**Kick-off: five-inch freestyle quadcopter**

Our dealers want a ready-built quadcopter for pilots who fly acrobatics by video goggles and film with an action camera. Their customers crash often and repair at the field. Plan for 3,000 a year. Build cost should stay under €200 without battery and action camera, for a shop price near €400.

**Flight**
- 14.5 N static thrust from each rotor on a 22.2 V pack, and at least six times the take-off weight with the heaviest pack, 250 g.
- Flips and rolls at up to 1,000 degrees a second.
- 534 g without battery, of which 150 g is the action camera with its mount and filter.
- No more than 330 mm wide and 310 mm long, rotors turning and antennas fitted.
- All rotors stop when the radio link is lost.

**Crashes and repair**
- 200 N up or down at any motor leaves no permanent bend. Beyond that, the structure should bend, not shatter or splinter. Where this conflicts with mass, it comes first.
- A pilot changes a damaged arm with hand keys, without soldering or lifting out the electronics.
- It lands on concrete and rough grass. Whatever touches the ground must be replaceable by the pilot.

**Cameras and lights**
- The pilot's camera adjusts from level to at least 40 degrees upward.
- The action camera looks up between 25 and 35 degrees. Its filter comes off by hand.
- Bystanders can see the craft at dusk.

**What it must accept**
- Six-cell packs with XT60 plugs.
- Five-inch propellers with 5 mm bore and 7 mm hub, held by M5 nuts.
- Motors on a 16 mm square of M3 screws.
- Controller boards on a 30.5 mm square of M3 screws.
- 19 mm pilot cameras with M2 side threads.
- Video antennas with SMA plugs.
- An action camera 62.3 x 44.9 x 24.7 mm, with a lens hood 32.4 x 30.2 mm.

Processes and suppliers are open.

**Design reasoning**

**What each rotor has to do**

Four rotors at 14.5 N give 58 N. The disc is 129 mm across, so the air passes through it at 21.2 m/s and the ideal power is 14.5 × 21.2 = 307 W. I set the motor at 0.2 N m and 30,000 rpm, which is 628 W at the shaft. The propeller then has to turn 49% of that into useful flow, which is plausible but needs a thrust test.

Flips load the shaft harder than thrust does. About 12 g of spinning rim at 13 mm and 3.4 g of blades at 34 mm make 6.0 × 10⁻⁶ kg m². At 30,000 rpm and 1,000 degrees a second, that gives a gyroscopic moment of 0.33 N m.

**Where four discs fit round a body**

The body is 39 mm wide round the boards and 33 mm at the nose. A square layout with the motors 138 mm apart brings the tips to 4 mm from the centreline, inside the body. A square of 165 mm clears it, but puts the front discs 13.5 mm further into the cameras' view and lengthens every arm by 9 mm. I choose 165 mm across and 138 mm fore and aft. Neighbouring tips pass 35.6 and 8.6 mm apart, and the nose standoffs at 2.2 mm; whether that is enough at full speed is to be tested.

**Arms that bend and come off**

A one-piece frame plate has fewer joints, but one bent arm would scrap it and bring the electronics out. I use four separate arms between a bottom plate and a centre plate, each 2 mm thick. The arm is one flat shape, turned over to serve all four corners, so there is one spare to stock and one program to run. That serves the cost aim.

The weakest section is at the outer screw hole, 66.5 mm from the motor's axis, where 8.1 mm of width remains. In 5 mm 7075-T6 at 500 MPa, it yields at 8.1 × 5² / 6 × 500 / 66.5 = 254 N. At 4 mm it would yield at 162 N, and in 5 mm 6061-T6 at about 140 N. Both miss 200 N.

Carbon laminate is the obvious rival. With some 64 cm³ of sheet in the frame and 1.25 g/cm³ less density, it would save about 80 g. But it fails by splintering, and thick laminate costs more than aluminium sheet. The brief puts crash behaviour before mass, so I take 7075 and accept the weight. All plates and arms are routed from sheet, with inside corners no tighter than the cutter, and black anodised.

**Motors that open from below**

A geared motor could be smaller, but a blade strike would load its teeth. I use direct-drive outrunners with a 23 x 6 mm wound stator and fourteen magnets. At 5.6 mN m an ampere, 35 A gives the 0.2 N m peak and 20 A gives 0.11 N m. At 1,700 rpm a volt, 30,000 rpm takes 17.6 V of the pack's 22.2 V; the rest covers losses and sag.

Two 4 x 9 x 4 mm bearings sit with their centres 6 mm apart, so the flip moment puts 0.33 / 0.006 = 55 N on each. The 3.99 mm journal of tempered 42CrMo4 sees 0.33 N m / 6.2 mm³ = 53 MPa. It slides in the bearings and is held by one screw from below, so the rotor lifts out for cleaning. Bases and bells are turned and milled from 7075. A steel ring inside the bell carries the magnets' flux.

**Propellers**

These are moulded in polycarbonate, one mould for each hand, with diagonal rotors turning the same way. A blade of 1.1 g centred at 30 mm pulls about 330 N at full speed, or 15 MPa on a root section of 22 mm². Thrust bends it as well: 4.8 N at 35 mm on about 7 mm³ adds 24 MPa, and fatigue under both is to be tested. The blades stay about 1 mm thick until the last tenth of the chord so that they fill, which costs some drag. Friction on the bell drives them: 0.2 N m at 4 mm radius and friction of 0.2 needs 250 N of clamping from the M5 lock nut.

**Two cameras, two angles**

The pilot's camera hangs between two side plates on M2 screws that are both pivot and clamp. Holding 8 g at 7 g on a 5 mm lever takes about 3 N mm; 20 N on each screw gives 24 N mm at friction of 0.3 and 2 mm radius. A lug stops the camera at level and the top plate stops it just short of 45 degrees. The nose is 32 mm high inside to allow this.

The action camera sits above the nose in a soft sleeve that leans back 31 degrees. Its lowest edge over the front discs clears the blades by about 8 mm. The battery lies behind it on a 2 mm rubber pad, under a strap. At full thrust, 250 g presses on the pad with 17 N; I design for 19 N.

**Eleven soft pieces**

Guards, bumper, camera adapters, sleeve, filter frame and holders must flex and grip, so they are TPU. There are eleven in each craft, or 33,000 a year. Printed at half an hour each, they would take 16,500 machine hours, so the cost aim settles on moulding. That asks for even walls, so the landing skids and the sleeve's plinth are hollow.

**Current, leads and aerials**

The speed controller lies lowest in the stack, 3.5 mm above the centre plate, with the flight controller over it on silicone grommets. Motor leads run along the arms beneath light boards raised on 3.5 mm foam. The tail holder pinches the battery leads to keep a pull on the plug off the solder; its grip is to be tested. Metal plates shield radio, so the receiver's aerial and the video antenna both sit behind the tail.

Four motors at 35 A draw 140 A, while the plug carries 60 A lasting. Full throttle is therefore for bursts of seconds. The rotors' wash passes about 14 mm outside the speed controller, so its heat, and how long a burst may last, must be tested before release.

**Building and field repair**

Motors are built first. One arm and the centre plate go onto the bottom plate, then the other arms slide in. Posts, bumper, transmitter, guards and motors follow, then boards and soldering, tail holder, camera cage, top plate, action camera, and propellers last.

To change an arm, the pilot removes two frame screws and four motor screws, slackens the stack screw that clamps the arm's root, cuts the tape band round the arm, and lifts off the light board and leads. An open slot lets the arm slide off its stack screw while the boards stay put. The same motor screws release the skid.

**Against the brief**

- Width and length: met, 295 x 280 mm including the video antenna.
- Mass: missed, about 610 g against 534 g, because of the aluminium frame. The 80 g that carbon would save brings back splintering, so I ask the buyer before release: may 610 g, plus the main fuse, stand?
- Thrust of 14.5 N: to be tested. If it holds, the ratio with a 250 g pack is 58 / 8.4 = 6.9, against six.
- Flips at 1,000 degrees a second: the shaft's 53 MPa, even trebled by the notch at its 0.15 mm fillet, stays under the 400 MPa or so that this steel endures in reversal; bearing life and the rate itself are to be tested.
- 200 N at a motor: the arm holds 254 N by calculation; the plates and screws that clamp it are to be tested.
- Bending before shattering: expected of 7075, to be tested.
- Pilot's camera: met, from level to just short of 45 degrees. Action camera: met, 31 degrees. The filter frame pulls off by hand.
- Arm change without soldering, and replaceable skids: met, though a new arm needs fresh tape for its leads and light board, and fresh thread lock on its screws.
- Landing on concrete and rough grass: the skids hold the lowest screw heads 5 mm off flat ground; wear and snagging are to be tested.
- Packs, propellers, motors, boards, cameras and antennas: met at the given sizes.
- Stop on lost link: set in the flight controller, to be tested.
- Visibility at dusk: a light board on each arm, to be tested.
- Cost: not costed; the build has to be priced against the €200 before release. The single arm shape, aluminium sheet and moulded TPU serve it.

Two more weak spots remain. The main battery feed has no fuse. Before release one must go in close to the plug, to open when a crash shorts the feed yet carry the 140 A bursts; its rating is to be worked out and tested, and it adds some grams. The model still lacks this fuse. And an arm of about 100 N/mm with 55 g at its end rings near 215 Hz, while hovering with the heavy pack turns the rotors at about 190 Hz. Rotor balance and the gyro filters have to deal with that; the limits for both are still to be worked out, then tried in hover, before release.

design.py (build123d, millimetres) builds the pieces and their assembly, and ends with product, the parts list, where each made piece names the folder of its shop programs. Its other words: bodies: what moves as one, the first standing still; joins: how the copies of a body hold; joints: a tree, each at 0 in the pose drawn; holds_by: the pair that keeps a setting, or hand, or load; stops: copies that meet at the end of a range; cables: drawn only; order: each copy with the way it comes from, and how far; show: about six seconds of the product at work; in_place: wound, tied or threaded where it sits; carries: the load of its use; yearly: how many are made in a year; spec: the ratings, loads, sizes and flows of such a product; drives: what moves each axis; tools: tool points with their payload; balances: it walks, flies, swims or balances; tolerances: datums, sizes and fits that matter, by piece. Part 1 of 2:

FILE: design.py
import math

from build123d import *

# 5-inch FPV freestyle quadcopter. The nose points to -y, the craft's left side to +x.

# ---- Axes and decks
MOTOR_X, MOTOR_Y = 82.5, 69
REACH = math.hypot(MOTOR_X, MOTOR_Y)
SWEEP = math.atan2(MOTOR_Y, MOTOR_X)
CORNERS = {"front left": (1, -1), "front right": (-1, -1), "rear right": (-1, 1), "rear left": (1, 1)}
BLADE_ANGLES = (-21, -26, 28, 35)
PLATE_T, ARM_T, ARM_W = 2, 5, 11.3
LONG_POST, SHORT_POST = 32, 25
ARM_Z = 9.5
BOTTOM_Z = ARM_Z - PLATE_T
PAD_Z = ARM_Z + ARM_T
DECK_Z = PAD_Z + PLATE_T
ROOF_Z = ARM_Z + LONG_POST
TOP_Z = ROOF_Z + PLATE_T

# ---- Frame
M3, M3_HOLE, M2_HOLE, CLINCH_HOLE, CLINCH_H = 3, 3.2, 2.2, 4.2, 1.5
BODY_HALF, WAIST_X, WAIST_R, ARMPIT_R = 16.5, 19.5, 18, 4.5
LOBE_END, ARM_BOLT = 45, 41
ROOT_X, ROOT_Y, ROOT_GAP, ROOT_SLOT = 9, 32.3, 0.2, 3.4  # arm root under the plates
ROOT_WINDOW_AT, ROOT_WINDOW, BUTT_WINDOW = 31, (10, 5), (6.8, 8.5, 6)  # windows that lighten an arm's root between the plates
STACK, SMALL_STACK = 30.5, 20  # standard board patterns
NOSE_POST, MID_POST, TAIL_POST = (13, -64), (13, 28.5), (10, 76.5)
VTX_Y = 52
MOTOR_PATTERN, SHAFT_RELIEF = 16, 7  # standard 16 x 16 M3 motor face
PAD_R = 14.3
# The motor pad about the motor's axis: along the arm, across it, corner radius.
PAD = [(-21, -ARM_W / 2, 18), (-7, -PAD_R, 13), (PAD_R, -PAD_R, PAD_R), (PAD_R, 7, 6), (20.3, 12.8, 1), (9.5, 15.1, 24), (-4.5, 13.6, 20), (-19.5, ARM_W / 2, 22)]
NOSE = [(0, -69, 3), (8.3, -66, 2.5), (11.5, -67.7, 2.5), (BODY_HALF, -67.7, 3.5)]
NOSE_WINDOW = [(0, -65.5, 3), (8.8, -61, 2), (5, -53.5, 6)]
BOTTOM_TAIL = [(BODY_HALF, 32, 2), (18.5, 34, 2), (18.5, 39, 2), (15, 43, 3), (15, 61, 3), (18.5, 64.5, 2), (18.5, 70.5, 2.5), (13.5, 73, 2), (13.5, 80, 3), (6.5, 80, 2), (4, 77, 2)]
TOP_EDGE = [(7.5, -61.5, 3), (10, -67.7, 2.5), (BODY_HALF, -67.7, 3.4), (BODY_HALF, 32, 10), (14, 40, 10), (14, 78.5, 3), (8.5, 84.5, 1.5), (6, 84.5, 1), (5, 78, 3)]
DECK_WINDOW = [(7.5, -6.5, 4), (7.5, 12, 4)]
DECK_DIAMOND = [(0, 48, 1), (4.2, 55, 1.5), (0, 62, 1)]
DECK_LEAVES = [[(1.2, 30, 0.9), (1.2, 34.5, 0.9), (9, 40, 0.9), (9, 35.5, 0.9)], [(1.2, 38, 0.9), (1.2, 42.5, 0.9), (9, 47.5, 0.9), (9, 43, 0.9)], [(1.4, 65, 1), (1.4, 73, 1), (7.5, 67, 2), (9, 57.5, 0.9)]]
BATTERY_PAD = [(13, -13, 2), (13, 23, 1.5), (9.3, 25.5, 1.5), (9.3, 31.5, 1.5), (12, 34.5, 1.5), (12, 71, 2), (5.5, 75.8, 2)]
BATTERY_PAD_T = 2
POST_D, POST_WAIST, POST_END, POST_TAP = 5.5, 4.4, 5.5, 8

# ---- Camera cage, as (y, z, radius)
CAM_W, CAM_PIVOT, CAM_TILT = 19, (-54, 27.3), 22  # standard 19 mm micro camera
ADAPTER_T, CAM_BACK, CAM_STOP_W, M2_WAVE = 1.5, 7, 3, 0.5
M2_WASHER = 1  # thick, so that the screw clamps before its tip reaches the floor of the camera's thread
ADAPTER_SQUEEZE = 0.2  # at each end: the top and bottom plates pinch the adapters, so that the cage does not rattle in its slots
CAM_STOP = (CAM_PIVOT[0] + CAM_BACK + CAM_STOP_W / 2, 20)
CHEEK_X = CAM_W / 2 + ADAPTER_T
TAB_Y, TAB_L, TAB_RELIEF, SLOT_PLAY = -45, 8, 0.9, 0.25
CHEEK_FRONT = [(-54.5, ROOF_Z, 0), (-55.5, 34, 6), (-58, 27, 8), (-58, 20, 8), (-59.5, ARM_Z, 0)]
CHEEK_REAR = [(-33.5, ARM_Z, 0), (-34.5, 17, 8), (-41, 29, 7), (-34.5, 39, 3), (-34.5, ROOF_Z, 0)]
CHEEK_EYES = [[(-51.5, 38.5, 3), (-48, 28.5, 3), (-38.5, 39.5, 2.2)], [(-55.5, 14, 2.6), (-41.5, 14, 3.2), (-45, 26, 3.4)]]
CHEEK_SPARE_HOLES = [(-53, 31.3), (-55, 23.3)]

# ---- Motor 2306, 12 slots and 14 poles; heights from the arm's top face
BEARING_D, BEARING_BORE, BEARING_W, BEARING_Z = 9, 4, 4, (3.2, 9.2)  # 684
BALL_PITCH, BALL_D = 6.3, 1.3
FOOT_H, FOOT_D, CROTCH_R, BASE_HUB_D, BASE_STEP_D, BASE_STEP_Z = 3, 5.6, 3.3, 14, 12.4, 4
TUBE_D, TUBE_LAND, BEARING_SEAT = 10.94, 8, BEARING_D - 0.01
JOURNAL_D, JOURNAL_R = BEARING_BORE - 0.01, 0.15  # the shaft slides through both bearings, so the bell lifts off once its screw is out
TUBE_TOP = BEARING_Z[1] + BEARING_W
STATOR_D, STATOR_H, STATOR_Z, STATOR_BORE, TEETH, COIL_OVER = 23, 6, 6, 11, 12, 1.7
POLES, AIR_GAP, MAGNET_T, MAGNET_H, MAGNET_ARC, BOND = 14, 0.2, 0.9, 7, 19.5, 0.03  # the magnets leave room for a flux ring that stays under 1.7 T
BELL_D, BELL_BORE, BELL_Z, BELL_STOP, BELL_ROOF, SEAT_Z, SEAT_D = 29.2, 27.6, 4.8, STATOR_Z + (STATOR_H + MAGNET_H) / 2, 14.5, 17.5, 10.6
SPOKES, SPOKE_W, VENT_R = 18, 0.8, 13.3
RING_D, RING_H = BELL_BORE - 2 * BOND, 7.6
RING_BORE = STATOR_D + 2 * (AIR_GAP + MAGNET_T + BOND)
RING_RIB_H, RING_RIB_W, LEDGE_R = 0.3, 1.2, 12.2  # ribs in the ring space the magnets, and a ledge in the bell stops them
SHAFT_Z, SHAFT_TOP, SHAFT_D, SHAFT_HOLLOW, SHAFT_HOLLOW_L = 2.4, 31.5, 5, 2, 12  # M5 propeller shaft
HUB_BORE, HUB_PRESS, COLLAR_D, COLLAR_T, SHOULDER_D = 5.5, 0.03, 7, 1, 5.4
SHAFT_SCREW, SHAFT_TAP, WASHER_T, THREAD_Z = 2.5, 6, 0.5, 23.5
BELL_OUTSIDE = [(BELL_D / 2 - 0.45, BELL_Z, 0), (BELL_D / 2, 6.8, 12), (BELL_D / 2, 16.4, 4.6), (SEAT_D / 2 + 0.3, SEAT_Z - 0.3, 0), (SEAT_D / 2, SEAT_Z, 0)]
BELL_INSIDE = [(HUB_BORE / 2, BELL_ROOF, 0), (LEDGE_R, BELL_ROOF, 1.2), (LEDGE_R, BELL_STOP, 0), (BELL_BORE / 2, BELL_STOP, 0), (BELL_BORE / 2, BELL_Z, 0)]

# ---- Propeller 5.1 x 4 x 3. Rows: radius, trailing and leading edge, their heights, thickness
HUB_D, HUB_H, PROP_BORE, BLADES, CAMBER = 12.5, 7, SHAFT_D + 0.04, 3, 0.04  # standard 5 mm hub, snug on the shaft's plain shank
HUB_TAPER = HUB_H * math.tan(math.radians(0.6))
TRAILING_EDGE = 0.4
# The aerofoil: share of the chord from the trailing edge, and share of the greatest thickness there.
# It stays 1 thick, the least wall in PC, until the last tenth of the chord
AEROFOIL = [(0, 0), (0.09, 0.68), (0.28, 0.92), (0.55, 1), (0.76, 0.99), (0.89, 0.88), (0.97, 0.6)]
# The first rows flare, so that each blade blends into the hub.
BLADE = [(3.6, -4.6, 4.6, 2.9, 3.9, 5.2), (5.4, -4.1, 4.1, 2.6, 4.3, 4.3), (7.4, -3.9, 3.9, 2.1, 4.8, 3.4), (10, -4.6, 4.3, 1.5, 5.5, 2.8), (13, -5.8, 5.0, 0.9, 6.1, 2.4),
         (19, -7.2, 6.0, 0.6, 6.3, 2.1), (26, -7.2, 6.3, 0.6, 6.3, 1.8),
         (33, -6.6, 6.1, 0.8, 6.2, 1.6), (40, -5.9, 5.7, 1.1, 6.0, 1.5), (47, -5.2, 5.2, 1.7, 5.6, 1.4), (53, -4.6, 4.6, 2.2, 5.2, 1.4), (58, -4.1, 3.7, 2.6, 4.9, 1.35),
         (61.5, -3.8, 2.3, 2.9, 4.5, 1.3), (64.6, -3.5, -1.0, 3.2, 3.8, 1.3)]

GUARD_WALL, GUARD_FLOOR, GUARD_RIM, GUARD_OPEN, GUARD_SEAT, HEAD_ROOM, RIM_PLAY = 1.3, 2.8, 3.7, -4, 2, 6.2, 0.2
GUARD_TAIL, SKID_W, SKID_WALL = -35.5, 7, 2
SKID = [(-2.8, -GUARD_FLOOR + 1, 0), (-5, -ARM_Z, 1), (-12.5, -ARM_Z, 2), (-21, -4, 25), (GUARD_TAIL, -1.5, 0)]
BUMPER_WALL, BUMPER_FLOOR, BUMPER_RIM, BUMPER_SEAT, BUMPER_BACK = 1.6, 2, 2.5, 0.8, -60
COLLAR_OD, COLLAR_GRIP, RIB_W, RIB_PINCH, LEAD_PINCH = 9.4, 0.3, 1.6, 0.5, 0.3
TRAY_H, TRAY_FLOOR, TRAY_Y, TRAY_RAIL = 6.5, 1.2, (34, 60), 2
CLIP_L, CLIP_WALL, CLIP_GRIP, CLIP_MOUTH = 8, 1.6, 0.4, 8.4  # the capacitor's clip
SMA_AT, SMA_RISE, SMA_WALL, SMA_HOLE = (92, 38.2), 33, 2.4, 6.5  # SMA bulkhead hole
SMA_FLATS, SMA_HEX_T, SMA_GRIP = 8, 1.8, 0.2
AERIAL_AT, AERIAL_HALF, AERIAL_D, AERIAL_ROOT, AERIAL_REACH = (85.5, 17.5), 21, 2.2, 3.6, 79
AERIAL_TOP, AERIAL_BLOCK, AERIAL_JAW, AERIAL_GRIP, AERIAL_MOUTH = 22.3, 9, 4.8, 0.3, 2.5
WING_EYE, WING_EYE_D = (15.6, 80.5), 3

# ---- Action camera (HERO7) and its sleeve: x across, y from the sleeve's front, z from its underside
SLEEVE_AT, SLEEVE_LEAN = (-64.3, 58.6), 31
ACTION_W, ACTION_D, ACTION_H, ACTION_R = 62.3, 24.7, 44.9, 3.5
SLEEVE_WALL, SLEEVE_BEVEL, SLEEVE_END, SLEEVE_GRIP, SLEEVE_LIP = 1.8, 3.5, 1.5, 0.4, 1
ACTION_X = (-31, ACTION_W - 31)
SLEEVE_X = (ACTION_X[0] - SLEEVE_END, ACTION_X[1] + SLEEVE_LIP)
SLEEVE_D, SLEEVE_H = ACTION_D + 2 * SLEEVE_WALL, ACTION_H + 2 * SLEEVE_WALL
SLEEVE_FOOT_T, PLINTH_Y, PLINTH_HALF, PLINTH_RIBS = 2, (-59, -33), 16, 2
DISPLAY_AT, DISPLAY = (-15.2, 27.3), (17.5, 17.5)
SHUTTER_AT, MODE_AT = (-17.5, 14), (14, 13)
LENS_AT, LENS_HOOD, LENS_OUT, LENS_R = (15, 31.5), (32.4, 30.2), 6.6, 5.5
FILTER_T, FRAME, FRAME_DEPTH, FRAME_LIP, FRAME_RIM, FRAME_TAB, FRAME_GRIP = 1.2, (40.5, 39), 6, 1.8, 3, 0.8, 0.4
FILTER, FILTER_R, FILTER_GRIP = (33.2, 31), 6, 0.2  # the glass lies in a groove, wider than the skirt behind it

# ---- Electronics
BOARD_T, FC_W, ESC_W, ESC_L, GROMMET_HOLE = 1.6, 36, 39, 43, 4
DAMPER_D, DAMPER_H, SPACER_H = 6.4, 2, 3.5  # a grommet's flange, and the spacer between two grommets
ESC_Z = DECK_Z + CLINCH_H + DAMPER_H
FC_Z = ESC_Z + BOARD_T + SPACER_H + 2 * DAMPER_H
ESC_FRONT = -18.5
PHASE_X, PHASE_Y = 17.7, (2, 5.85, 9.7)
LIGHT_SOCKET_X, VIDEO_SOCKET_X, SOCKET_SETBACK = 7.9, -5.5, 0.8
SOCKET_AXIS, SOCKET_DEPTH, PLUG_IN, PLUG_OUT = 1.45, 4.25, 3, 1.8  # JST SH, 1 mm pitch
RECEIVER, RECEIVER_Y = (12, 18, 4.5), 49
BATTERY_PADS, BATTERY_HOLE, CAP_PADS, CAP_HOLE = (6.4, 21.2), 3.3, (2.5, 22.4), 0.9
CAP_D, CAP_L, CAP_Z, CAP_LEG = 10, 16, 28.2, 5
VTX_SPACER = 5
LIGHT_AT, LIGHT_L, LIGHT_W, LIGHT_T, FOAM_H = 68.5, 42, 7.6, 0.8, 3.5
LIGHT_Z = PAD_Z + FOAM_H
PHASE_D, SIGNAL_D, BATTERY_D, BATTERY_CORE = 1.7, 0.9, 4, 2.6
STRAP_Y, STRAP_W, STRAP_T, STRAP_TOP, STRAP_HALF = 14, 20, 1.5, 73, 20.5
PLUG_PLANE = Plane((4.8, 93.5, 52), x_dir=(0.97, -0.26, 0.15), z_dir=(0.1, 0.75, 0.6533))
BOOT_L, PLUG_L, PLUG_W, PLUG_T, PLUG_PITCH = 9.5, 15, 15.7, 8.1, 7.2  # XT60

UP = (Align.CENTER, Align.CENTER, Align.MIN)
DOWN = (Align.CENTER, Align.CENTER, Align.MAX)


# ---------------------------------------------------------------- sketch helpers
def outline(corners, plane=Plane.XY):
    """A sketch of straight sides; each corner is (x, y, radius)."""
    spots, bends = [Vector(c[0], c[1]) for c in corners], []
    for k, here in enumerate(spots):
        back, on = (spots[k - 1] - here).normalized(), (spots[(k + 1) % len(spots)] - here).normalized()
        half, radius = math.radians(back.get_angle(on)) / 2, corners[k][2]
        run = radius / math.tan(half)
        crown = here + (back + on).normalized() * (radius / math.sin(half) - radius) if radius else None
        bends.append((here + back * run, crown, here + on * run))
    edges = []
    for (start, crown, end), following in zip(bends, bends[1:] + bends[:1]):
        if crown is not None:
            edges.append(Edge.make_three_point_arc(start, crown, end))
        if (following[0] - end).length > 1e-6:
            edges.append(Edge.make_line(end, following[0]))
    face = Face(Wire(edges))
    return Sketch([plane * (face if face.normal_at().Z > 0 else -face)])


def both_sides(half):
    """The corners of one side, closed by their mirror image in x."""
    return half + [(-x, y, r) for x, y, r in half[::-1] if x]


def widened(corners, by):
    """An anticlockwise run of corners, moved outward; its two ends move square to it."""
    spots, out = [Vector(c[0], c[1]) for c in corners], []
    ways = [(b - a).normalized() for a, b in zip(spots, spots[1:])]
    for here, corner, before, after in zip(spots, corners, ways[:1] + ways, ways + ways[-1:]):
        n, m = Vector(before.Y, -before.X), Vector(after.Y, -after.X)
        moved = here + (n + m) * (by / (1 + n.dot(m)))
        out.append((moved.X, moved.Y, corner[2] and corner[2] + math.copysign(by, before.cross(after).Z)))
    return out


def on_arm(along, across, radius=0):
    """A corner on the rear left arm, measured from the craft's centre."""
    return (along * math.cos(SWEEP) - across * math.sin(SWEEP), along * math.sin(SWEEP) + across * math.cos(SWEEP), radius)


def arm_edge(x, side, radius):
    """The corner where an arm's edge reaches x."""
    return (x, (side * ARM_W / 2 + x * math.sin(SWEEP)) / math.cos(SWEEP), radius)


def pair(x, y):
    return [(x, y), (-x, y)]


def four(x, y):
    return [(a * x, b * y) for a, b in CORNERS.values()]


def forward(corners):
    return [(x, -y, r) for x, y, r in corners[::-1]]


LOBE = [arm_edge(WAIST_X, -1, WAIST_R), on_arm(LOBE_END, -ARM_W / 2, 3), on_arm(LOBE_END, ARM_W / 2, 3), arm_edge(BODY_HALF, 1, ARMPIT_R)]
ARM_BOLTS, STACK_BOLTS, MID_POSTS = four(*on_arm(ARM_BOLT, 0)[:2]), four(STACK / 2, STACK / 2), four(*MID_POST)
MOTOR_BOLTS = four(MOTOR_PATTERN / 2, MOTOR_PATTERN / 2)
VTX_BOLTS = [(x, VTX_Y + y) for x, y in STACK_BOLTS]
SLEEVE_BOLTS = pair(*NOSE_POST) + pair(MID_POST[0], -MID_POST[1])
DECK_CUTOUTS = [both_sides(DECK_WINDOW), both_sides(DECK_DIAMOND), *([(s * x, y, r) for x, y, r in leaf] for leaf in DECK_LEAVES for s in (1, -1))]
SLEEVE_PLACE = Pos(0, *SLEEVE_AT) * Rot(-SLEEVE_LEAN, 0, 0)
SLEEVE_FOOT = Plane(SLEEVE_PLACE.inverse() * Pos(0, 0, TOP_Z))
SMA_PLACE = Pos(0, *SMA_AT) * Rot(SMA_RISE - 90, 0, 0)
CAM_PLACE = Pos(0, *CAM_PIVOT) * Rot(90 - CAM_TILT, 0, 0)
CAM_REAR = Pos(0, 3, -CAM_BACK) * Rot(180, 0, 0)


# ---------------------------------------------------------------- frame
def make_arm():
    with BuildPart() as arm:
        pad = [on_arm(REACH + u, v, r) for u, v, r in PAD]
        root = [(BODY_HALF, ROOT_Y, 1.4), (ROOT_X, ROOT_Y, 3), (ROOT_X, ROOT_GAP / 2, 1), (WAIST_X, ROOT_GAP / 2, 0)]
        extrude(outline([LOBE[0], *pad, LOBE[-1], *root]), ARM_T)
        with BuildSketch():
            with Locations(ARM_BOLTS[-1], MID_POST, *(on_arm(REACH + u, v)[:2] for u, v in MOTOR_BOLTS)):
                Circle(M3_HOLE / 2)
            with Locations((MOTOR_X, MOTOR_Y)):
                Circle(SHAFT_RELIEF / 2)
            with Locations((0, STACK / 2)):
                SlotCenterToCenter(STACK, ROOT_SLOT)  # open, so that an arm slides off its stack screw and the boards stay in
            with Locations(on_arm(ROOT_WINDOW_AT, 0)[:2]):
                SlotOverall(*ROOT_WINDOW, rotation=math.degrees(SWEEP))
            with Locations(((ROOT_X + WAIST_X) / 2, BUTT_WINDOW[0])):
                SlotOverall(*BUTT_WINDOW[1:], rotation=90)
        extrude(amount=ARM_T, mode=Mode.SUBTRACT)
    return arm.part


def make_bottom_plate():
    with BuildPart() as plate:
        extrude(outline(both_sides(NOSE + forward(LOBE) + LOBE + BOTTOM_TAIL)), PLATE_T)
        extrude(outline(both_sides(NOSE_WINDOW)), PLATE_T, mode=Mode.SUBTRACT)
        with BuildSketch():
            with Locations(*ARM_BOLTS, *STACK_BOLTS, *MID_POSTS, *VTX_BOLTS, *pair(*NOSE_POST), *pair(*TAIL_POST)):
                Circle(M3_HOLE / 2)
            with Locations((0, VTX_Y)), GridLocations(SMALL_STACK, SMALL_STACK, 2, 2):
                Circle(M2_HOLE / 2)
            with Locations((0, 0), (0, VTX_Y)):
                RectangleRounded(12, 16, 4)  # cooling windows
            with Locations(*pair(CHEEK_X + PLATE_T / 2, TAB_Y)):
                SlotCenterToCenter(TAB_L, PLATE_T + SLOT_PLAY, rotation=90)
        extrude(amount=PLATE_T, mode=Mode.SUBTRACT)
    return plate.part


def make_centre_plate():
    with BuildPart() as plate:
        quarter = LOBE + [(BODY_HALF, ROOT_Y, 1.4), (ROOT_X, ROOT_Y, 2), (6, 27, 3)]
        extrude(outline(both_sides(forward(quarter) + quarter)), PLATE_T)
        with BuildSketch():
            with Locations(*ARM_BOLTS, *STACK_BOLTS):
                Circle(CLINCH_HOLE / 2)
            with Locations(*MID_POSTS):
                Circle(M3_HOLE / 2)
            with GridLocations(SMALL_STACK, SMALL_STACK, 2, 2):
                Circle(M2_HOLE / 2)
            RectangleRounded(12, 16, 4)
        extrude(amount=PLATE_T, mode=Mode.SUBTRACT)
    return plate.part


def make_top_plate():
    with BuildPart() as plate:
        extrude(outline(both_sides(TOP_EDGE)), PLATE_T)
        for cutout in DECK_CUTOUTS:
            extrude(outline(cutout), PLATE_T, mode=Mode.SUBTRACT)
        with BuildSketch():
            with Locations(*MID_POSTS, *pair(*NOSE_POST), *pair(*TAIL_POST)):
                Circle(M3_HOLE / 2)
            with Locations(*pair(CHEEK_X + PLATE_T / 2, TAB_Y)):
                SlotCenterToCenter(TAB_L, PLATE_T + SLOT_PLAY, rotation=90)
        extrude(amount=PLATE_T, mode=Mode.SUBTRACT)
    return plate.part


def make_side_plate():
    """Drawn flat: x is the craft's y, and y its height."""
    with BuildPart() as plate:
        extrude(outline(CHEEK_FRONT + CHEEK_REAR), PLATE_T)
        with BuildSketch():
            with Locations((TAB_Y, (ARM_Z + ROOF_Z) / 2)):
                RectangleRounded(TAB_L, LONG_POST + 2 * PLATE_T - 0.4, 0.5)
        extrude(amount=PLATE_T)
        for eye in CHEEK_EYES:
            extrude(outline(eye), PLATE_T, mode=Mode.SUBTRACT)
        with BuildSketch():
            with Locations((TAB_Y, (ARM_Z + ROOF_Z) / 2)), GridLocations(TAB_L + 2 * TAB_RELIEF, LONG_POST, 2, 2):
                Circle(TAB_RELIEF)  # cutter relief at the tabs' roots
            with Locations(CAM_PIVOT, *CHEEK_SPARE_HOLES):
                Circle(M2_HOLE / 2)
        extrude(amount=PLATE_T, mode=Mode.SUBTRACT)
    return plate.part


def post_profile(length):
    """A standoff's outside as (radius, z, corner radius); both thick ends are knurled."""
    step = (POST_D - POST_WAIST) / 2
    end = [(POST_D / 2 - 0.2, 0, 0), (POST_D / 2, 0.2, 0), (POST_D / 2, POST_END, 0), (POST_WAIST / 2, POST_END + 2 * step, 0)]
    return end + [(r, length - z, c) for r, z, c in end[::-1]]


def standoff(length):
    with BuildPart() as post:
        revolve(outline([(0, 0, 0), *post_profile(length), (0, length, 0)], Plane.XZ), Axis.Z)
        for end in (Plane.XY.offset(length), Plane(origin=(0, 0, 0), z_dir=(0, 0, -1))):
            with Locations(end):
                Hole(M3 / 2, POST_TAP)
                Hole(1.25, POST_TAP + 2)
    return post.part


def make_long_standoff():
    return standoff(LONG_POST)


def make_short_standoff():
    return standoff(SHORT_POST)


def make_battery_pad():
    with BuildPart() as pad:
        extrude(outline(both_sides(BATTERY_PAD)), BATTERY_PAD_T)
        for cutout in DECK_CUTOUTS:
            extrude(outline(cutout), BATTERY_PAD_T, mode=Mode.SUBTRACT)
    return pad.part


# ---------------------------------------------------------------- motor
def base_feet():
    """The base's plan: four round-ended feet on the diagonals."""
    tip, half = math.hypot(*MOTOR_BOLTS[0]) + FOOT_D / 2, FOOT_D / 2
    root = BASE_HUB_D / math.sqrt(2) - half
    one = [(tip, -half, half), (tip, half, half), (root, half, CROTCH_R), (half, root, CROTCH_R)]
    turned = [Vector(x, y).rotate(Axis.Z, 45 + 90 * k) for k in range(4) for x, y, _ in one]
    return [(p.X, p.Y, c[2]) for p, c in zip(turned, one * 4)]


BASE_OUTSIDE = [(BASE_HUB_D / 2 - 0.3, FOOT_H, 0), (BASE_HUB_D / 2 - 0.3, BASE_STEP_Z, 0), (BASE_STEP_D / 2, BASE_STEP_Z + 0.5, 0), (BASE_STEP_D / 2, STATOR_Z, 0),
                (TUBE_D / 2, STATOR_Z, 0), (TUBE_D / 2, TUBE_TOP - 0.3, 0), (TUBE_D / 2 - 0.3, TUBE_TOP, 0)]


def make_motor_base():
    with BuildPart() as base:
        extrude(outline(base_feet()), FOOT_H)
        revolve(outline([(0, FOOT_H, 0), *BASE_OUTSIDE, (0, TUBE_TOP, 0)], Plane.XZ), Axis.Z)
        seat, land, low, high = BEARING_SEAT / 2, TUBE_LAND / 2, BEARING_Z[0] + BEARING_W, BEARING_Z[1]
        bore = [(0, 0), (seat + 0.3, 0), (seat, 0.3), (seat, low), (land, low), (land, high), (seat, high), (seat, TUBE_TOP - 0.3), (seat + 0.3, TUBE_TOP), (0, TUBE_TOP)]
        revolve(outline([(*p, 0) for p in bore], Plane.XZ), Axis.Z, mode=Mode.SUBTRACT)
        with Locations(*MOTOR_BOLTS):
            Cylinder(M3 / 2, FOOT_H, align=UP, mode=Mode.SUBTRACT)
    return base.part


def bell_vent():
    """One opening between two spokes, along +x."""
    half = math.pi / SPOKES
    apex = SPOKE_W / 2 / math.sin(half)
    wide = (VENT_R - apex) * math.tan(half)
    return [(apex, 0, 0.85), (VENT_R, -wide, 1.5), (VENT_R, wide, 1.5)]


def make_bell():
    with BuildPart() as bell:
        lead = [(HUB_BORE / 2, SEAT_Z, 0), (HUB_BORE / 2, BELL_ROOF + 0.3, 0), (HUB_BORE / 2 + 0.3, BELL_ROOF, 0)]
        revolve(outline(BELL_OUTSIDE + lead + BELL_INSIDE[1:], Plane.XZ), Axis.Z)
        vent = extrude(outline(bell_vent(), Plane.XY.offset(BELL_STOP - 0.1)), SEAT_Z, mode=Mode.PRIVATE)
        with PolarLocations(0, SPOKES):
            add(vent, mode=Mode.SUBTRACT)
    return bell.part


def ring_seats():
    """The ring's bore: a groove for each magnet, between ribs."""
    with BuildSketch() as seats:
        Circle(RING_BORE / 2)
        with PolarLocations(RING_BORE / 2, POLES, MAGNET_ARC / 2 + 180 / POLES):
            Rectangle(2 * RING_RIB_H, RING_RIB_W, mode=Mode.SUBTRACT)
    return seats.sketch


def make_flux_ring():
    with BuildPart() as ring:
        Cylinder(RING_D / 2, RING_H, align=UP)
        chamfer(ring.edges().filter_by(GeomType.CIRCLE).sort_by(Axis.Z)[-1], 0.3)
        extrude(ring_seats(), RING_H, mode=Mode.SUBTRACT)
    return ring.part


SHAFT_PROFILE = [(JOURNAL_D / 2 - 0.3, SHAFT_Z), (JOURNAL_D / 2, SHAFT_Z + 0.3), (JOURNAL_D / 2, TUBE_TOP), (SHOULDER_D / 2, TUBE_TOP), (SHOULDER_D / 2, BELL_ROOF - COLLAR_T),
                 (COLLAR_D / 2, BELL_ROOF - COLLAR_T), (COLLAR_D / 2, BELL_ROOF), ((HUB_BORE + HUB_PRESS) / 2, BELL_ROOF), ((HUB_BORE + HUB_PRESS) / 2, SEAT_Z - 0.5),
                 (SHAFT_D / 2, SEAT_Z - 0.1), (SHAFT_D / 2, SHAFT_TOP - 0.5), (SHAFT_D / 2 - 0.5, SHAFT_TOP)]


def make_shaft():
    with BuildPart() as shaft:
        revolve(outline([(0, SHAFT_Z, 0), *((*p, 0) for p in SHAFT_PROFILE), (0, SHAFT_TOP, 0)], Plane.XZ), Axis.Z)
        fillet(shaft.edges().filter_by(GeomType.CIRCLE).filter_by_position(Axis.Z, TUBE_TOP - 0.01, TUBE_TOP + 0.01).sort_by(SortBy.RADIUS)[0], JOURNAL_R)
        with Locations((0, 0, SHAFT_TOP)):
            Hole(SHAFT_HOLLOW / 2, SHAFT_HOLLOW_L)
        with Locations(Plane(origin=(0, 0, SHAFT_Z), z_dir=(0, 0, -1))):
            Hole(SHAFT_SCREW / 2, SHAFT_TAP)
            Hole(2.05 / 2, SHAFT_TAP + 1.5)
    return shaft.part


def make_magnet():
    with BuildPart() as magnet:
        with BuildSketch(Plane.XZ):
            with Locations((STATOR_D / 2 + AIR_GAP, 0)):
                Rectangle(MAGNET_T, MAGNET_H, align=Align.MIN)
        revolve(axis=Axis.Z, revolution_arc=MAGNET_ARC)
    return magnet.part


def make_stator_core():
    with BuildPart() as core:
        with BuildSketch():
            Circle(STATOR_D / 2)
            Circle(STATOR_D / 2 - 0.7, mode=Mode.SUBTRACT)
            with PolarLocations(STATOR_D / 2, TEETH, 180 / TEETH):
                Rectangle(3, 1.4, mode=Mode.SUBTRACT)
            with PolarLocations(8.7, TEETH):
                Rectangle(4.8, 1.6)
            Circle(6.7)
            Circle(STATOR_BORE / 2, mode=Mode.SUBTRACT)
        extrude(amount=STATOR_H)
    return core.part


def make_windings():
    """Twelve coils round the teeth, joined by their crossovers under the stack."""
    with BuildPart() as coil:
        for radius, wide in ((6.9, 3.3), (10.4, 5.1)):
            with BuildSketch(Plane.YZ.offset(radius)):
                with Locations((0, STATOR_H / 2)):
                    RectangleRounded(wide, STATOR_H + 2 * COIL_OVER, wide / 2 - 0.3)
        loft()
        Box(STATOR_D, 1.6, STATOR_H, align=UP, mode=Mode.SUBTRACT)
    with BuildPart() as windings:
        with PolarLocations(0, TEETH):
            add(coil.part)
        with Locations((0, 0, -0.8)):
            Torus(7.6, 0.5)
    return windings.part


def make_bearing_outer():
    with BuildPart() as ring:
        Cylinder(BEARING_D / 2, BEARING_W, align=UP)
        chamfer(ring.edges().filter_by(GeomType.CIRCLE), 0.15)
        Cylinder(2.9, BEARING_W, align=UP, mode=Mode.SUBTRACT)
        with Locations((0, 0, 0), (0, 0, BEARING_W)):
            Cylinder(3.8, 0.6, mode=Mode.SUBTRACT)
        with Locations((0, 0, BEARING_W / 2)):
            Torus(BALL_PITCH / 2, BALL_D / 2)  # the row of balls
    return ring.part


def make_bearing_inner():
    with BuildPart() as ring:
        add(sleeve_of(5.6, BEARING_BORE, BEARING_W))
        chamfer(ring.edges().filter_by(GeomType.CIRCLE).group_by(SortBy.RADIUS)[0], JOURNAL_R)
        with Locations((0, 0, BEARING_W / 2)):
            Torus(BALL_PITCH / 2, BALL_D / 2 + 0.03, mode=Mode.SUBTRACT)
    return ring.part


def sleeve_of(outside, bore, length):
    """A plain ring: washer or spacer."""
    with BuildPart() as ring:
        Cylinder(outside / 2, length, align=UP)
        Cylinder(bore / 2, length, align=UP, mode=Mode.SUBTRACT)
    return ring.part


def make_o_ring():
    with BuildPart() as ring:
        Torus(BEARING_BORE / 2 + 0.5, 0.5)
    return ring.part


# ---------------------------------------------------------------- propellers
def mean_line(row, share):
    """The point of a blade section's mean line at that share of the chord from the trailing edge."""
    _, tail, nose, low, high, _ = row
    return tail + (nose - tail) * share, low + (high - low) * share + CAMBER * (nose - tail) * 4 * share * (1 - share)


def aerofoil(row):
    """A blade section's points, from the trailing edge over the back, round the nose and back along the face."""
    edge = max(TRAILING_EDGE, row[5] - 2.3)  # the stalk by the hub is blunter
    back, face = ([(mean_line(row, s)[0], mean_line(row, s)[1] + side * (f * row[5] + (1 - f) * (1 - s) * edge) / 2) for s, f in AEROFOIL] for side in (1, -1))
    return [*back, mean_line(row, 1), *face[::-1]]


def propeller_blade():
    with BuildPart() as blade:
        for row in BLADE:
            with BuildSketch(Plane.YZ.offset(row[0])):
                with BuildLine():
                    points = aerofoil(row)
                    add(Edge.make_spline(points, parameters=list(range(len(points)))))
                    Line(points[-1], points[0])
                make_face()
        loft()
    return blade.part


def make_propeller_ccw():
    blade = propeller_blade()
    with BuildPart() as propeller:
        Cone(HUB_D / 2 + HUB_TAPER, HUB_D / 2, HUB_H, align=UP, rotation=(0, 0, 60))
        with PolarLocations(0, BLADES):
            add(blade)
        bore = [(0, 0, 0), (PROP_BORE / 2 + 0.5, 0, 0), (PROP_BORE / 2, 0.5, 0), (PROP_BORE / 2, HUB_H - 0.5, 0), (PROP_BORE / 2 + 0.2, HUB_H, 0), (0, HUB_H, 0)]
        revolve(outline(bore, Plane.XZ), Axis.Z, mode=Mode.SUBTRACT)
    return propeller.part


def make_propeller_cw():
    with BuildPart() as propeller:
        mirror(make_propeller_ccw(), Plane.XZ)
    return propeller.part


def make_prop_nut():
    with BuildPart() as nut:
        with BuildSketch():
            RegularPolygon(4, 6, major_radius=False)
        extrude(amount=4.9)
        revolve(outline([(0, 0, 0), (5, 0, 0), (5, 4, 0), (3.9, 4.9, 0), (0, 4.9, 0)], Plane.XZ), Axis.Z, mode=Mode.INTERSECT)
        revolve(outline([(0, 0, 0), (5, 0, 0), (5, 0.7, 0), (3.7, 1.5, 0), (3.7, 6.3, 0.9), (0, 6.3, 0)], Plane.XZ), Axis.Z)
        Cylinder(SHAFT_D / 2, 6.3, align=UP, mode=Mode.SUBTRACT)
    return nut.part


# ---------------------------------------------------------------- guards and holders
def make_arm_guard_a():
    """About the motor's axis, x along the arm, z = 0 at the arm's underside."""
    with BuildPart() as guard:
        pad = [(GUARD_TAIL, -ARM_W / 2, 0), *PAD, (GUARD_TAIL, ARM_W / 2, 0)]
        extrude(outline(widened(pad, GUARD_WALL), Plane.XY.offset(-GUARD_FLOOR)), GUARD_FLOOR + GUARD_RIM)
        extrude(outline(widened(pad, RIM_PLAY)), GUARD_RIM, mode=Mode.SUBTRACT)
        with Locations((GUARD_OPEN, 0, 0)):
            Box(40, 40, GUARD_RIM, align=(Align.MAX, Align.CENTER, Align.MIN), mode=Mode.SUBTRACT)
        taper = [(GUARD_TAIL, -SKID_W / 2, 1.5), (-21, -SKID_W / 2 - 1.5, 12), (GUARD_OPEN, -18, 0), (30, -18, 0), (30, 20, 0), (GUARD_OPEN, 18, 0), (-21, SKID_W / 2 + 1.5, 12), (GUARD_TAIL, SKID_W / 2, 1.5)]
        extrude(outline(taper), ARM_Z, both=True, mode=Mode.INTERSECT)
        extrude(outline([(-13, -GUARD_FLOOR, 0), (GUARD_TAIL, -1.5, 0), (GUARD_TAIL, -GUARD_FLOOR, 0)], Plane.XZ), 20, both=True, mode=Mode.SUBTRACT)
        extrude(outline([(SKID[0][0], -1, 0), *SKID[:-1], (GUARD_TAIL + 2, -1.6, 0), (GUARD_TAIL + 2, -1, 0)], Plane.XZ), SKID_W / 2, both=True)
        hollow = [(SKID[0][0] - SKID_WALL, 0, 0), (SKID[1][0] - SKID_WALL, SKID_WALL - ARM_Z, 0.5), (SKID[2][0] + 0.5, SKID_WALL - ARM_Z, 1), (SKID[3][0], -1.6, 0), (SKID[3][0], 0, 0)]
        extrude(outline(hollow, Plane.XZ), SKID_W / 2 - SKID_WALL, both=True, mode=Mode.SUBTRACT)  # the skid is hollow under the arm
        with Locations(*MOTOR_BOLTS):
            Cylinder(M3_HOLE / 2, GUARD_FLOOR, align=DOWN, mode=Mode.SUBTRACT)
            with Locations((0, 0, -GUARD_SEAT)):
                Cylinder(HEAD_ROOM / 2, GUARD_FLOOR, align=DOWN, mode=Mode.SUBTRACT)
        Cylinder(2.4, GUARD_FLOOR, align=DOWN, mode=Mode.SUBTRACT)  # key hole to the shaft screw
    return guard.part


def make_arm_guard_b():
    with BuildPart() as guard:
        mirror(make_arm_guard_a(), Plane.XZ)
    return guard.part


def make_bumper():
    """z = 0 at the bottom plate's underside."""
    with BuildPart() as bumper:
        right = NOSE + [(BODY_HALF, BUMPER_BACK, 0)]
        front = [(-x, y, r) for x, y, r in right[:0:-1]] + right
        extrude(outline(widened(front, BUMPER_WALL), Plane.XY.offset(-BUMPER_FLOOR)), BUMPER_FLOOR + BUMPER_RIM)
        fillet(bumper.edges().filter_by(Axis.Z).group_by(Axis.Y)[-1], 1)
        extrude(outline(widened(front, RIM_PLAY)), BUMPER_RIM, mode=Mode.SUBTRACT)
        extrude(outline(both_sides(NOSE_WINDOW)), -BUMPER_FLOOR, mode=Mode.SUBTRACT)
        with Locations(*pair(*NOSE_POST)):
            Cylinder(M3_HOLE / 2, BUMPER_FLOOR, align=DOWN, mode=Mode.SUBTRACT)
            with Locations((0, 0, -BUMPER_SEAT)):
                Cylinder(HEAD_ROOM / 2, BUMPER_FLOOR, align=DOWN, mode=Mode.SUBTRACT)
    return bumper.part


def make_camera_adapter_left():
    """Drawn flat like the side plate; its two plugs fill the plate's eyes."""
    with BuildPart() as adapter:
        ends = {ARM_Z: ARM_Z - ADAPTER_SQUEEZE, ROOF_Z: ROOF_Z + ADAPTER_SQUEEZE}
        edge = [(y, ends.get(z, z), r) for y, z, r in CHEEK_FRONT + CHEEK_REAR]
        extrude(outline(edge), -ADAPTER_T)
        for eye in CHEEK_EYES:
            extrude(outline(eye), PLATE_T + 0.3)
        with BuildSketch(Plane.XY.offset(-ADAPTER_T)):
            with Locations(CAM_STOP):
                RectangleRounded(CAM_STOP_W, CAM_STOP_W, 0.5)  # the camera's back meets this lug when it looks level
        extrude(amount=-ADAPTER_T)
        with Locations(CAM_PIVOT):
            Cylinder(M2_HOLE / 2, ADAPTER_T, align=DOWN, mode=Mode.SUBTRACT)
    return adapter.part


def make_camera_adapter_right():
    with BuildPart() as adapter:
        mirror(make_camera_adapter_left(), Plane.XY)
    return adapter.part


def on_sma(along, up):
    """A (y, z) corner beside the antenna's axis, from the holder's outer face."""
    rise = math.radians(SMA_RISE)
    return (SMA_AT[0] + along * math.cos(rise) - up * math.sin(rise), SMA_AT[1] + along * math.sin(rise) + up * math.cos(rise), 0)


def make_tail_holder():
    """Four collars on the standoffs, the receiver's tray between them the capacitor's clip under it and the antenna's wall behind."""
    low, jaw, wall = ROOF_Z - TRAY_H, BATTERY_D - LEAD_PINCH, SMA_WALL + SMA_HEX_T
    jaws = [(jaw, 73, 3), (jaw, 79.5, 1), (5.5, 81.5, 1)]  # they pinch the battery leads and take a pull off their pads
    with BuildPart() as holder:
        with BuildSketch(Plane.XY.offset(low)):
            add(outline(both_sides([(13.5, MID_POST[1], 0), (13.5, 79, 6), (7.5, 89, 4), (7.5, 97, 0)])))
            add(outline(both_sides([(13.5 - TRAY_RAIL, 20, 0), (13.5 - TRAY_RAIL, 68, 3), *jaws, (5.5, 97, 0)])), mode=Mode.SUBTRACT)
            with Locations(*pair(*MID_POST), *pair(*TAIL_POST)):
                Circle(COLLAR_OD / 2)
        extrude(amount=TRAY_H)
        extrude(outline([on_sma(-1, -12), on_sma(-1, 12), on_sma(15, 12), on_sma(15, -12)], Plane.YZ), 20, both=True, mode=Mode.SUBTRACT)
        extrude(outline([on_sma(0, -7.5)[:2] + (1,), on_sma(0, 6)[:2] + (1,), on_sma(-wall, 6)[:2] + (1,), on_sma(-wall, -7.5)[:2] + (1,)], Plane.YZ), 7.5, both=True)
        with Locations((0, sum(TRAY_Y) / 2, low)):
            Box(27, TRAY_Y[1] - TRAY_Y[0], TRAY_FLOOR, align=DOWN)
        with Locations((0, RECEIVER_Y, low)), GridLocations(RECEIVER[0] + RIB_W - RIB_PINCH, 0, 2, 1):
            Box(RIB_W, RECEIVER[1] - 2, 4, align=UP)  # ribs that pinch the receiver
        bore = (CAP_D - CLIP_GRIP) / 2
        with BuildSketch(Plane.XZ.offset(-TRAY_Y[0])):
            add(outline(both_sides([(bore + 0.7, CAP_Z - 4.2, 0.3), (bore + CLIP_WALL, CAP_Z - 1, 4), (bore + CLIP_WALL, low, 0)])))
            add(outline(both_sides([(CLIP_MOUTH / 2 + 1, CAP_Z - 5, 0), (CLIP_MOUTH / 2, CAP_Z - 3, 0), (CLIP_MOUTH / 2, CAP_Z, 0)])), mode=Mode.SUBTRACT)
            with Locations((0, CAP_Z)):
                Circle(bore, mode=Mode.SUBTRACT)
        extrude(amount=-CLIP_L)
        with Locations(*((x, y, low) for x, y in pair(*MID_POST) + pair(*TAIL_POST))):
            Cylinder((POST_D - COLLAR_GRIP) / 2, TRAY_H, align=UP, mode=Mode.SUBTRACT)
        with Locations(SMA_PLACE):
            Cylinder(SMA_HOLE / 2, wall, align=DOWN, mode=Mode.SUBTRACT)
        with BuildSketch(Plane(SMA_PLACE).offset(-SMA_WALL)):
            RegularPolygon((SMA_FLATS - SMA_GRIP) / 2, 6, major_radius=False)  # holds the socket's hexagon against turning
        extrude(amount=-SMA_HEX_T, mode=Mode.SUBTRACT)
    return holder.part

def make_aerial_holder():
    """Two collars on the tail standoffs, and two wings whose slit ends clip the T aerial and close on its feed block."""
    (y, z), inner = AERIAL_AT, AERIAL_BLOCK - 0.2
    with BuildPart() as holder:
        with BuildSketch(Plane.XY.offset(ARM_Z)):
            add(outline(both_sides([(TAIL_POST[0], 75.5, 0), (14.4, 75.5, 0), (AERIAL_HALF, 81.5, 1.5), (AERIAL_HALF, y + AERIAL_JAW + 0.2, 1.5), (inner, y + AERIAL_JAW + 0.2, 1.5), (inner, 80.5, 1), (4, 78, 1.5)])))
            with Locations(*pair(*TAIL_POST)):
                Circle(COLLAR_OD / 2 - 0.3)
            with Locations(*pair(*WING_EYE)):
                Circle(WING_EYE_D / 2, mode=Mode.SUBTRACT)
        extrude(amount=AERIAL_TOP - ARM_Z)
        extrude(outline([(70, ARM_Z, 0), (80, ARM_Z, 0), (82, z - 3.5, 1), (y + AERIAL_JAW, z - 3.5, 1), (y + AERIAL_JAW, AERIAL_TOP, 3.5), (70, AERIAL_TOP, 0)], Plane.YZ), 30, both=True, mode=Mode.INTERSECT)
        with Locations(*((x, t, ARM_Z) for x, t in pair(*TAIL_POST))):
            Cylinder((POST_D - COLLAR_GRIP) / 2, AERIAL_TOP, align=UP, mode=Mode.SUBTRACT)
        with BuildSketch(Plane.YZ):
            with Locations(AERIAL_AT):
                Circle((AERIAL_ROOT - AERIAL_GRIP) / 2)
                add(outline(both_sides([(AERIAL_MOUTH / 2 + 1, -4, 0), (AERIAL_MOUTH / 2, -2, 0), (AERIAL_MOUTH / 2, 0, 0)])))
        extrude(amount=30, both=True, mode=Mode.SUBTRACT)
    return holder.part


def sleeve_section(inset):
    b, near, far, top = SLEEVE_BEVEL - inset * 0.4, inset, SLEEVE_D - inset, SLEEVE_H - inset
    return [(y, z, 1.5) for y, z in ((near + b, near), (far - b, near), (far, near + b), (far, top - b), (far - b, top), (near + b, top), (near, top - b), (near, near + b))]


def sleeve_foot():
    """The foot's plan in the craft's x and y: an ear round each of the four screws."""
    back = -MID_POST[1] + 4
    return both_sides([(6.5, -61.5, 3), (9.5, -68, 2.8), (17, -68, 3.7), (17, back, 3.7), (9.5, back, 2.8), (6.5, back - 6, 3)])


def camera_room(x, inset):
    """The action camera's section at x, less the inset all round."""
    with BuildSketch(Plane.YZ.offset(x)) as room:
        with Locations((SLEEVE_D / 2, SLEEVE_H / 2)):
            RectangleRounded(ACTION_D - 2 * inset, ACTION_H - 2 * inset, ACTION_R - inset)
    return room.sketch


def make_sleeve():
    side, (closed, opening) = Plane(SLEEVE_FOOT.origin, x_dir=SLEEVE_FOOT.y_dir, z_dir=(1, 0, 0)), SLEEVE_X
    driver = SLEEVE_FOOT.from_local_coords((*SLEEVE_BOLTS[2], 0))
    port = driver + SLEEVE_FOOT.z_dir * ((SLEEVE_H - SLEEVE_WALL / 2 - driver.Z) / SLEEVE_FOOT.z_dir.Z)
    with BuildPart() as sleeve:
        extrude(outline(sleeve_foot(), SLEEVE_FOOT), SLEEVE_FOOT_T)
        front, rear = PLINTH_Y
        plinth = [(front, 1, 0), (rear, 1, 0), (rear, 14, 0), (front + 1, 12, 0), (front, 7.6, 0), (front - 1.5, 7.2, 1), (front - 1.5, 4.4, 1), (front, 4, 0)]
        extrude(outline(plinth, side), PLINTH_HALF, both=True)
        pitch = (2 * PLINTH_HALF - SLEEVE_WALL) / (PLINTH_RIBS + 1)
        with BuildSketch(SLEEVE_FOOT):
            with Locations((0, (front + rear) / 2)), GridLocations(pitch, 0, PLINTH_RIBS + 1, 1):
                RectangleRounded(pitch - SLEEVE_WALL, rear - front - 2 * SLEEVE_WALL, 1)  # the plinth is hollow between its ribs
        extrude(amount=11, mode=Mode.SUBTRACT)
        loft([outline(sleeve_section(inset), Plane.YZ.offset(x)) for x, inset in ((closed, 1.3), (closed + 2, 0), (opening - 1, 0), (opening, 0.6))], ruled=True)
        with BuildSketch(Plane.XZ):
            with Locations(DISPLAY_AT):
                RectangleRounded(DISPLAY[0] + 7, DISPLAY[1] + 7, 4.5)
        extrude(amount=0.8)
        # The pocket grips the camera; at its mouth a lip with a lead-in closes behind it.
        rooms = ((ACTION_X[0], SLEEVE_GRIP / 2), (ACTION_X[1] - 0.7, SLEEVE_GRIP / 2), (ACTION_X[1] - 0.2, SLEEVE_LIP), (ACTION_X[1] + 0.3, SLEEVE_LIP), (opening, SLEEVE_GRIP / 2))
        loft([camera_room(*room) for room in rooms], ruled=True, mode=Mode.SUBTRACT)
        with BuildSketch(Plane.XZ.offset(1)):
            with Locations(DISPLAY_AT):
                RectangleRounded(DISPLAY[0] + 3, DISPLAY[1] + 3, 2.5)
            with Locations((LENS_AT[0] + 5, LENS_AT[1] + 5)):
                RectangleRounded(LENS_HOOD[0] + 11, LENS_HOOD[1] + 11, LENS_R)
        extrude(amount=-3.6, mode=Mode.SUBTRACT)
        for out, grow in ((0.8, 4.8), (-0.4, 3)):  # the bevel of the display's window
            with BuildSketch(Plane.XZ.offset(out)):
                with Locations(DISPLAY_AT):
                    RectangleRounded(DISPLAY[0] + grow, DISPLAY[1] + grow, 1 + grow / 2)
        loft(mode=Mode.SUBTRACT)
        with Locations((LENS_AT[0] + 5, 0, SLEEVE_H - SLEEVE_WALL)):
            Box(LENS_HOOD[0] + 11, 2 * (SLEEVE_WALL + ACTION_R), 10, align=DOWN, mode=Mode.SUBTRACT)
        with BuildSketch(Plane.XZ.offset(-SLEEVE_D)):
            with Locations((0, 29.5)):
                RectangleRounded(50, 24, 4)  # window for the touch screen
        extrude(amount=3, mode=Mode.SUBTRACT)
        with BuildSketch(Plane.XY.offset(SLEEVE_H)):
            with Locations(SHUTTER_AT):
                RectangleRounded(17, 14, 3)
            with Locations((port.X, port.Y)):
                SlotOverall(7, 4.2, rotation=90)  # microphone port, and the driver's way to a rear screw
        extrude(amount=-3, mode=Mode.SUBTRACT)
        with BuildSketch(Plane.YZ.offset(closed)):
            with Locations(MODE_AT):
                RectangleRounded(10, 12, 2)
                RectangleRounded(7.6, 9.6, 1, mode=Mode.SUBTRACT)
        extrude(amount=0.6, mode=Mode.SUBTRACT)
        with BuildSketch(SLEEVE_FOOT):
            with Locations(*SLEEVE_BOLTS):
                Circle(M3_HOLE / 2)
        extrude(amount=SLEEVE_FOOT_T, mode=Mode.SUBTRACT)
    return sleeve.part


def make_filter_frame():
    """About the lens's axis; z = 0 is the front face, and the skirt runs to -z."""
    with BuildPart() as frame:
        with BuildSketch():
            RectangleRounded(*FRAME, 9.5)
        extrude(amount=-FRAME_DEPTH)
        fillet(frame.edges().group_by(Axis.Z)[-1], 1.5)
        with BuildSketch(Plane.XY.offset(-FRAME_LIP)):
            RectangleRounded(LENS_HOOD[0] - FRAME_GRIP, LENS_HOOD[1] - FRAME_GRIP, LENS_R)
        extrude(amount=-FRAME_DEPTH, mode=Mode.SUBTRACT)
        with BuildSketch(Plane.XY.offset(-FRAME_LIP)):
            RectangleRounded(FILTER[0] - FILTER_GRIP, FILTER[1] - FILTER_GRIP, FILTER_R)
        extrude(amount=-FILTER_T, mode=Mode.SUBTRACT)
        with BuildSketch():
            RectangleRounded(FRAME[0] - 2 * FRAME_RIM, FRAME[1] - 2 * FRAME_RIM, 6)
        extrude(amount=-0.7, mode=Mode.SUBTRACT)
        with BuildSketch():  # four tabs hold the glass by its sides; the corners are open
            RectangleRounded(LENS_HOOD[0] - 2 * FRAME_TAB, LENS_HOOD[1] - 2 * FRAME_TAB, LENS_R)
            with GridLocations(LENS_HOOD[0] - 9.6, LENS_HOOD[1] - 9.4, 2, 2):
                Circle(4.8)
        extrude(amount=-FRAME_LIP, mode=Mode.SUBTRACT)
    return frame.part


# ---------------------------------------------------------------- circuit boards
def make_esc():
    with BuildPart() as board:
        with BuildSketch():
            with Locations((0, ESC_FRONT + ESC_L / 2)):
                RectangleRounded(ESC_W, ESC_L, 3)
            for spots, hole in ((STACK_BOLTS, GROMMET_HOLE), (pair(*BATTERY_PADS), BATTERY_HOLE), (pair(*CAP_PADS), CAP_HOLE)):
                with Locations(*spots):
                    Circle(hole / 2, mode=Mode.SUBTRACT)
        extrude(amount=BOARD_T)
    return board.part


def make_flight_controller():
    with BuildPart() as board:
        with BuildSketch():
            RectangleRounded(FC_W, FC_W, 2.5)
            with Locations(*STACK_BOLTS):
                Circle(GROMMET_HOLE / 2, mode=Mode.SUBTRACT)
        extrude(amount=BOARD_T)
    return board.part


def make_light_board():
    with BuildPart() as board:
        with BuildSketch():
            RectangleRounded(LIGHT_L, LIGHT_W, 1)
        extrude(amount=LIGHT_T)
    return board.part


# ---------------------------------------------------------------- bought units
def turned(profile):
    """A round piece from (radius, z, corner radius), closed on the z axis."""
    with BuildPart() as piece:
        revolve(outline([(0, profile[0][1], 0), *profile, (0, profile[-1][1], 0)], Plane.XZ), Axis.Z)
    return piece.part


def block(x, y, z, radius):
    with BuildPart() as piece:
        with BuildSketch():
            RectangleRounded(x, y, radius)
        extrude(amount=z)
    return piece.part


def screw(d, length, head_d, head_h, key, button=True):
    with BuildPart() as bolt:
        head = [(head_d / 2, 0.25, 0), (head_d * 0.4, head_h * 0.85, head_h), (head_d * 0.22, head_h, 0)] if button else [(head_d / 2, head_h, 0.2)]
        add(turned([(d * 0.39, -length, 0), (d / 2, d * 0.12 - length, 0), (d / 2, 0, 0), (head_d / 2, 0, 0), *head]))
        with BuildSketch(Plane.XY.offset(head_h)):
            RegularPolygon(key / 2, 6, major_radius=False)
        extrude(amount=-head_h * 0.6, mode=Mode.SUBTRACT)
    return bolt.part


def hexagon(flats, length, bore):
    with BuildPart() as nut:
        with BuildSketch():
            RegularPolygon(flats / 2, 6, major_radius=False)
            Circle(bore / 2, mode=Mode.SUBTRACT)
        extrude(amount=length)
    return nut.part


def make_press_nut():
    with BuildPart() as nut:
        add(turned([(CLINCH_HOLE / 2, -0.9, 0), (CLINCH_HOLE / 2, 0, 0), (3.15, 0, 0), (3.15, CLINCH_H, 0)]))
        Cylinder(M3 / 2, 4, mode=Mode.SUBTRACT)
    return nut.part


def make_grommet():
    with BuildPart() as grommet:
        r, waist = DAMPER_D / 2, GROMMET_HOLE / 2
        add(turned([(r, -DAMPER_H, 0.4), (r, 0, 0), (waist, 0, 0), (waist, BOARD_T, 0), (r, BOARD_T, 0), (r, BOARD_T + DAMPER_H, 0.4)]))
        Cylinder(M3 / 2 + 0.05, 10, mode=Mode.SUBTRACT)
    return grommet.part


def tongue(ways, squeeze=0):
    """The part of a JST SH plug that enters its socket; two cut corners key it."""
    return outline(both_sides([((ways + 1) / 2 + squeeze, -0.9, 0), ((ways + 1) / 2 + squeeze, 0.4, 0), (ways / 2, 0.9, 0)]))


def make_socket(ways):
    """z = 0 at the mouth."""
    with BuildPart() as socket:
        Box(ways + 2, 2 * SOCKET_AXIS, SOCKET_DEPTH, align=DOWN)
        extrude(tongue(ways), -PLUG_IN - 0.2, mode=Mode.SUBTRACT)
    return socket.part


def make_plug(ways):
    with BuildPart() as plug:
        add(block(ways + 2, 2.7, PLUG_OUT, 0.3))
        extrude(tongue(ways, squeeze=0.01), -PLUG_IN)
    return plug.part


def make_capacitor():
    """Lies behind the speed controller; its two sleeved legs bend down into the battery copper."""
    (x, y), top = CAP_PADS, ESC_Z + BOARD_T
    with BuildPart() as capacitor:
        with Locations(Plane(origin=(0, y + CAP_LEG, CAP_Z), z_dir=(0, 1, 0))):
            add(turned([(CAP_D / 2, 0, 0.6), (CAP_D / 2, 1.6, 0), (CAP_D / 2 - 0.4, 2.2, 0), (CAP_D / 2, 2.8, 0), (CAP_D / 2, CAP_L, 0.8)]))
        for side in (x, -x):
            with BuildLine() as leg:
                FilletPolyline((side, y, top + 0.3), (side, y, CAP_Z), (side, y + CAP_LEG + 0.5, CAP_Z), radius=1.5)
            with BuildSketch(Plane(origin=(side, y, top + 0.3))):
                Circle(0.65)
            sweep(path=leg.line)
            with Locations((side, y, ESC_Z - 0.5)):
                Cylinder(0.4, BOARD_T + 1, align=UP)
    return capacitor.part


def make_flight_camera():
    """The pivot is the x axis; it looks along +z."""
    with BuildPart() as camera:
        with BuildSketch(Plane.XY.offset(-CAM_BACK)):
            RectangleRounded(CAM_W, CAM_W, 1.5)
        extrude(amount=CAM_BACK + 2.5)
        with BuildSketch(Plane.XY.offset(2.5)):
            RectangleRounded(CAM_W, CAM_W, 1.5)
        with BuildSketch(Plane.XY.offset(5.5)):
            RectangleRounded(14.5, 14.5, 5)
        loft()
        add(turned([(7.2, 5.5, 0), (7.2, 7, 0), (6, 7, 0), (6, 8.5, 0), (7.2, 9.3, 0), (7.2, 13.6, 0.9)]))
        with Locations((0, 0, 13.6)):
            Cylinder(4.9, 1, align=DOWN, mode=Mode.SUBTRACT)
        with BuildSketch(Plane.XY.offset(5.8)):  # grip of the lens's lock ring
            with PolarLocations(7.2, 24):
                Rectangle(0.6, 0.8)
        extrude(amount=1.2, mode=Mode.SUBTRACT)
        with Locations(Plane.YZ.offset(CAM_W / 2), Plane.ZY.offset(CAM_W / 2)):
            Hole(1, 4)
        extrude(CAM_REAR * tongue(3), -PLUG_IN - 0.2, mode=Mode.SUBTRACT)
    return camera.part


def make_action_camera():
    left = ACTION_X[1]
    with BuildPart() as camera:
        extrude(camera_room(left, 0), -ACTION_W)
        fillet(camera.edges().group_by(Axis.X)[0] + camera.edges().group_by(Axis.X)[-1], 1.5)
        with BuildSketch(Plane.XZ.offset(LENS_OUT)):
            with Locations(LENS_AT):
                RectangleRounded(*LENS_HOOD, LENS_R)
        extrude(amount=-LENS_OUT - SLEEVE_WALL - ACTION_R)
        with BuildSketch(Plane.XZ.offset(LENS_OUT)):
            with Locations(LENS_AT):
                Circle(9.5)
        extrude(amount=-2, mode=Mode.SUBTRACT)
        with BuildSketch(Plane.XZ.offset(-SLEEVE_WALL)):
            with Locations(DISPLAY_AT):
                RectangleRounded(*DISPLAY, 1)
        extrude(amount=-0.6, mode=Mode.SUBTRACT)
        with BuildSketch(Plane.YZ.offset(left)):  # seams of the port door, its latch and the lens cover
            door = [(6, 5, 1.5), (24, 5, 1.5), (24, 26, 0.5), (10.5, 26, 0.5), (6, 17, 4)]
            add(outline(door))
            offset(amount=-0.5, mode=Mode.SUBTRACT)
            with Locations((10.3, 34)):
                Rectangle(0.5, 17)
            with Locations((14.5, 11)):
                RectangleRounded(7.5, 7.5, 1.5)
                RectangleRounded(6.5, 6.5, 1, mode=Mode.SUBTRACT)
        extrude(amount=-0.4, mode=Mode.SUBTRACT)
        with BuildSketch(Plane.XY.offset(SLEEVE_H - SLEEVE_WALL)):
            with Locations(SHUTTER_AT):
                RectangleRounded(13, 11, 3)
                RectangleRounded(12, 10, 2.5, mode=Mode.SUBTRACT)
        extrude(amount=-0.4, mode=Mode.SUBTRACT)
    return camera.part


def make_transmitter():
    with BuildPart() as unit:
        with BuildSketch():
            RectangleRounded(36, 36, 2.7)
            with Locations(*STACK_BOLTS):
                Circle(M3_HOLE / 2, mode=Mode.SUBTRACT)
        extrude(amount=BOARD_T)
        Box(24, 22, 3.4, align=DOWN)  # shield can
        for x, y, wide, long, high in ((0, 0, 7, 7, 1), (10.5, -4, 5, 5, 2.6), (11, 4, 4, 6, 1.4), (-10.5, -4, 6, 5, 1.6), (-11.5, 5, 4, 4, 2.2), (0, -11, 9, 4, 1.4), (5, 14.5, 3.6, 5, 3)):
            with Locations((x, y, BOARD_T)):
                Box(wide, long, high, align=UP)
    return unit.part


def make_sma_socket():
    """z = 0 on the holder's outer face."""
    with BuildPart() as socket:
        add(turned([(1.5, -SMA_WALL - 5, 0), (1.5, -SMA_WALL - SMA_HEX_T, 0), (3.175, -SMA_WALL - SMA_HEX_T, 0), (3.175, 8.5, 0)]))
        with Locations((0, 0, -SMA_WALL - SMA_HEX_T)):
            add(hexagon(SMA_FLATS, SMA_HEX_T, 3))
    return socket.part


def make_antenna_plug():
    with BuildPart() as plug:
        add(turned([(3.8, 3.5, 0), (3.8, 12.5, 0)]))
        with Locations((0, 0, 5.5)):
            add(hexagon(8, 6.2, 3))
        Cylinder(3.175, 8.5, align=UP, mode=Mode.SUBTRACT)
    return plug.part
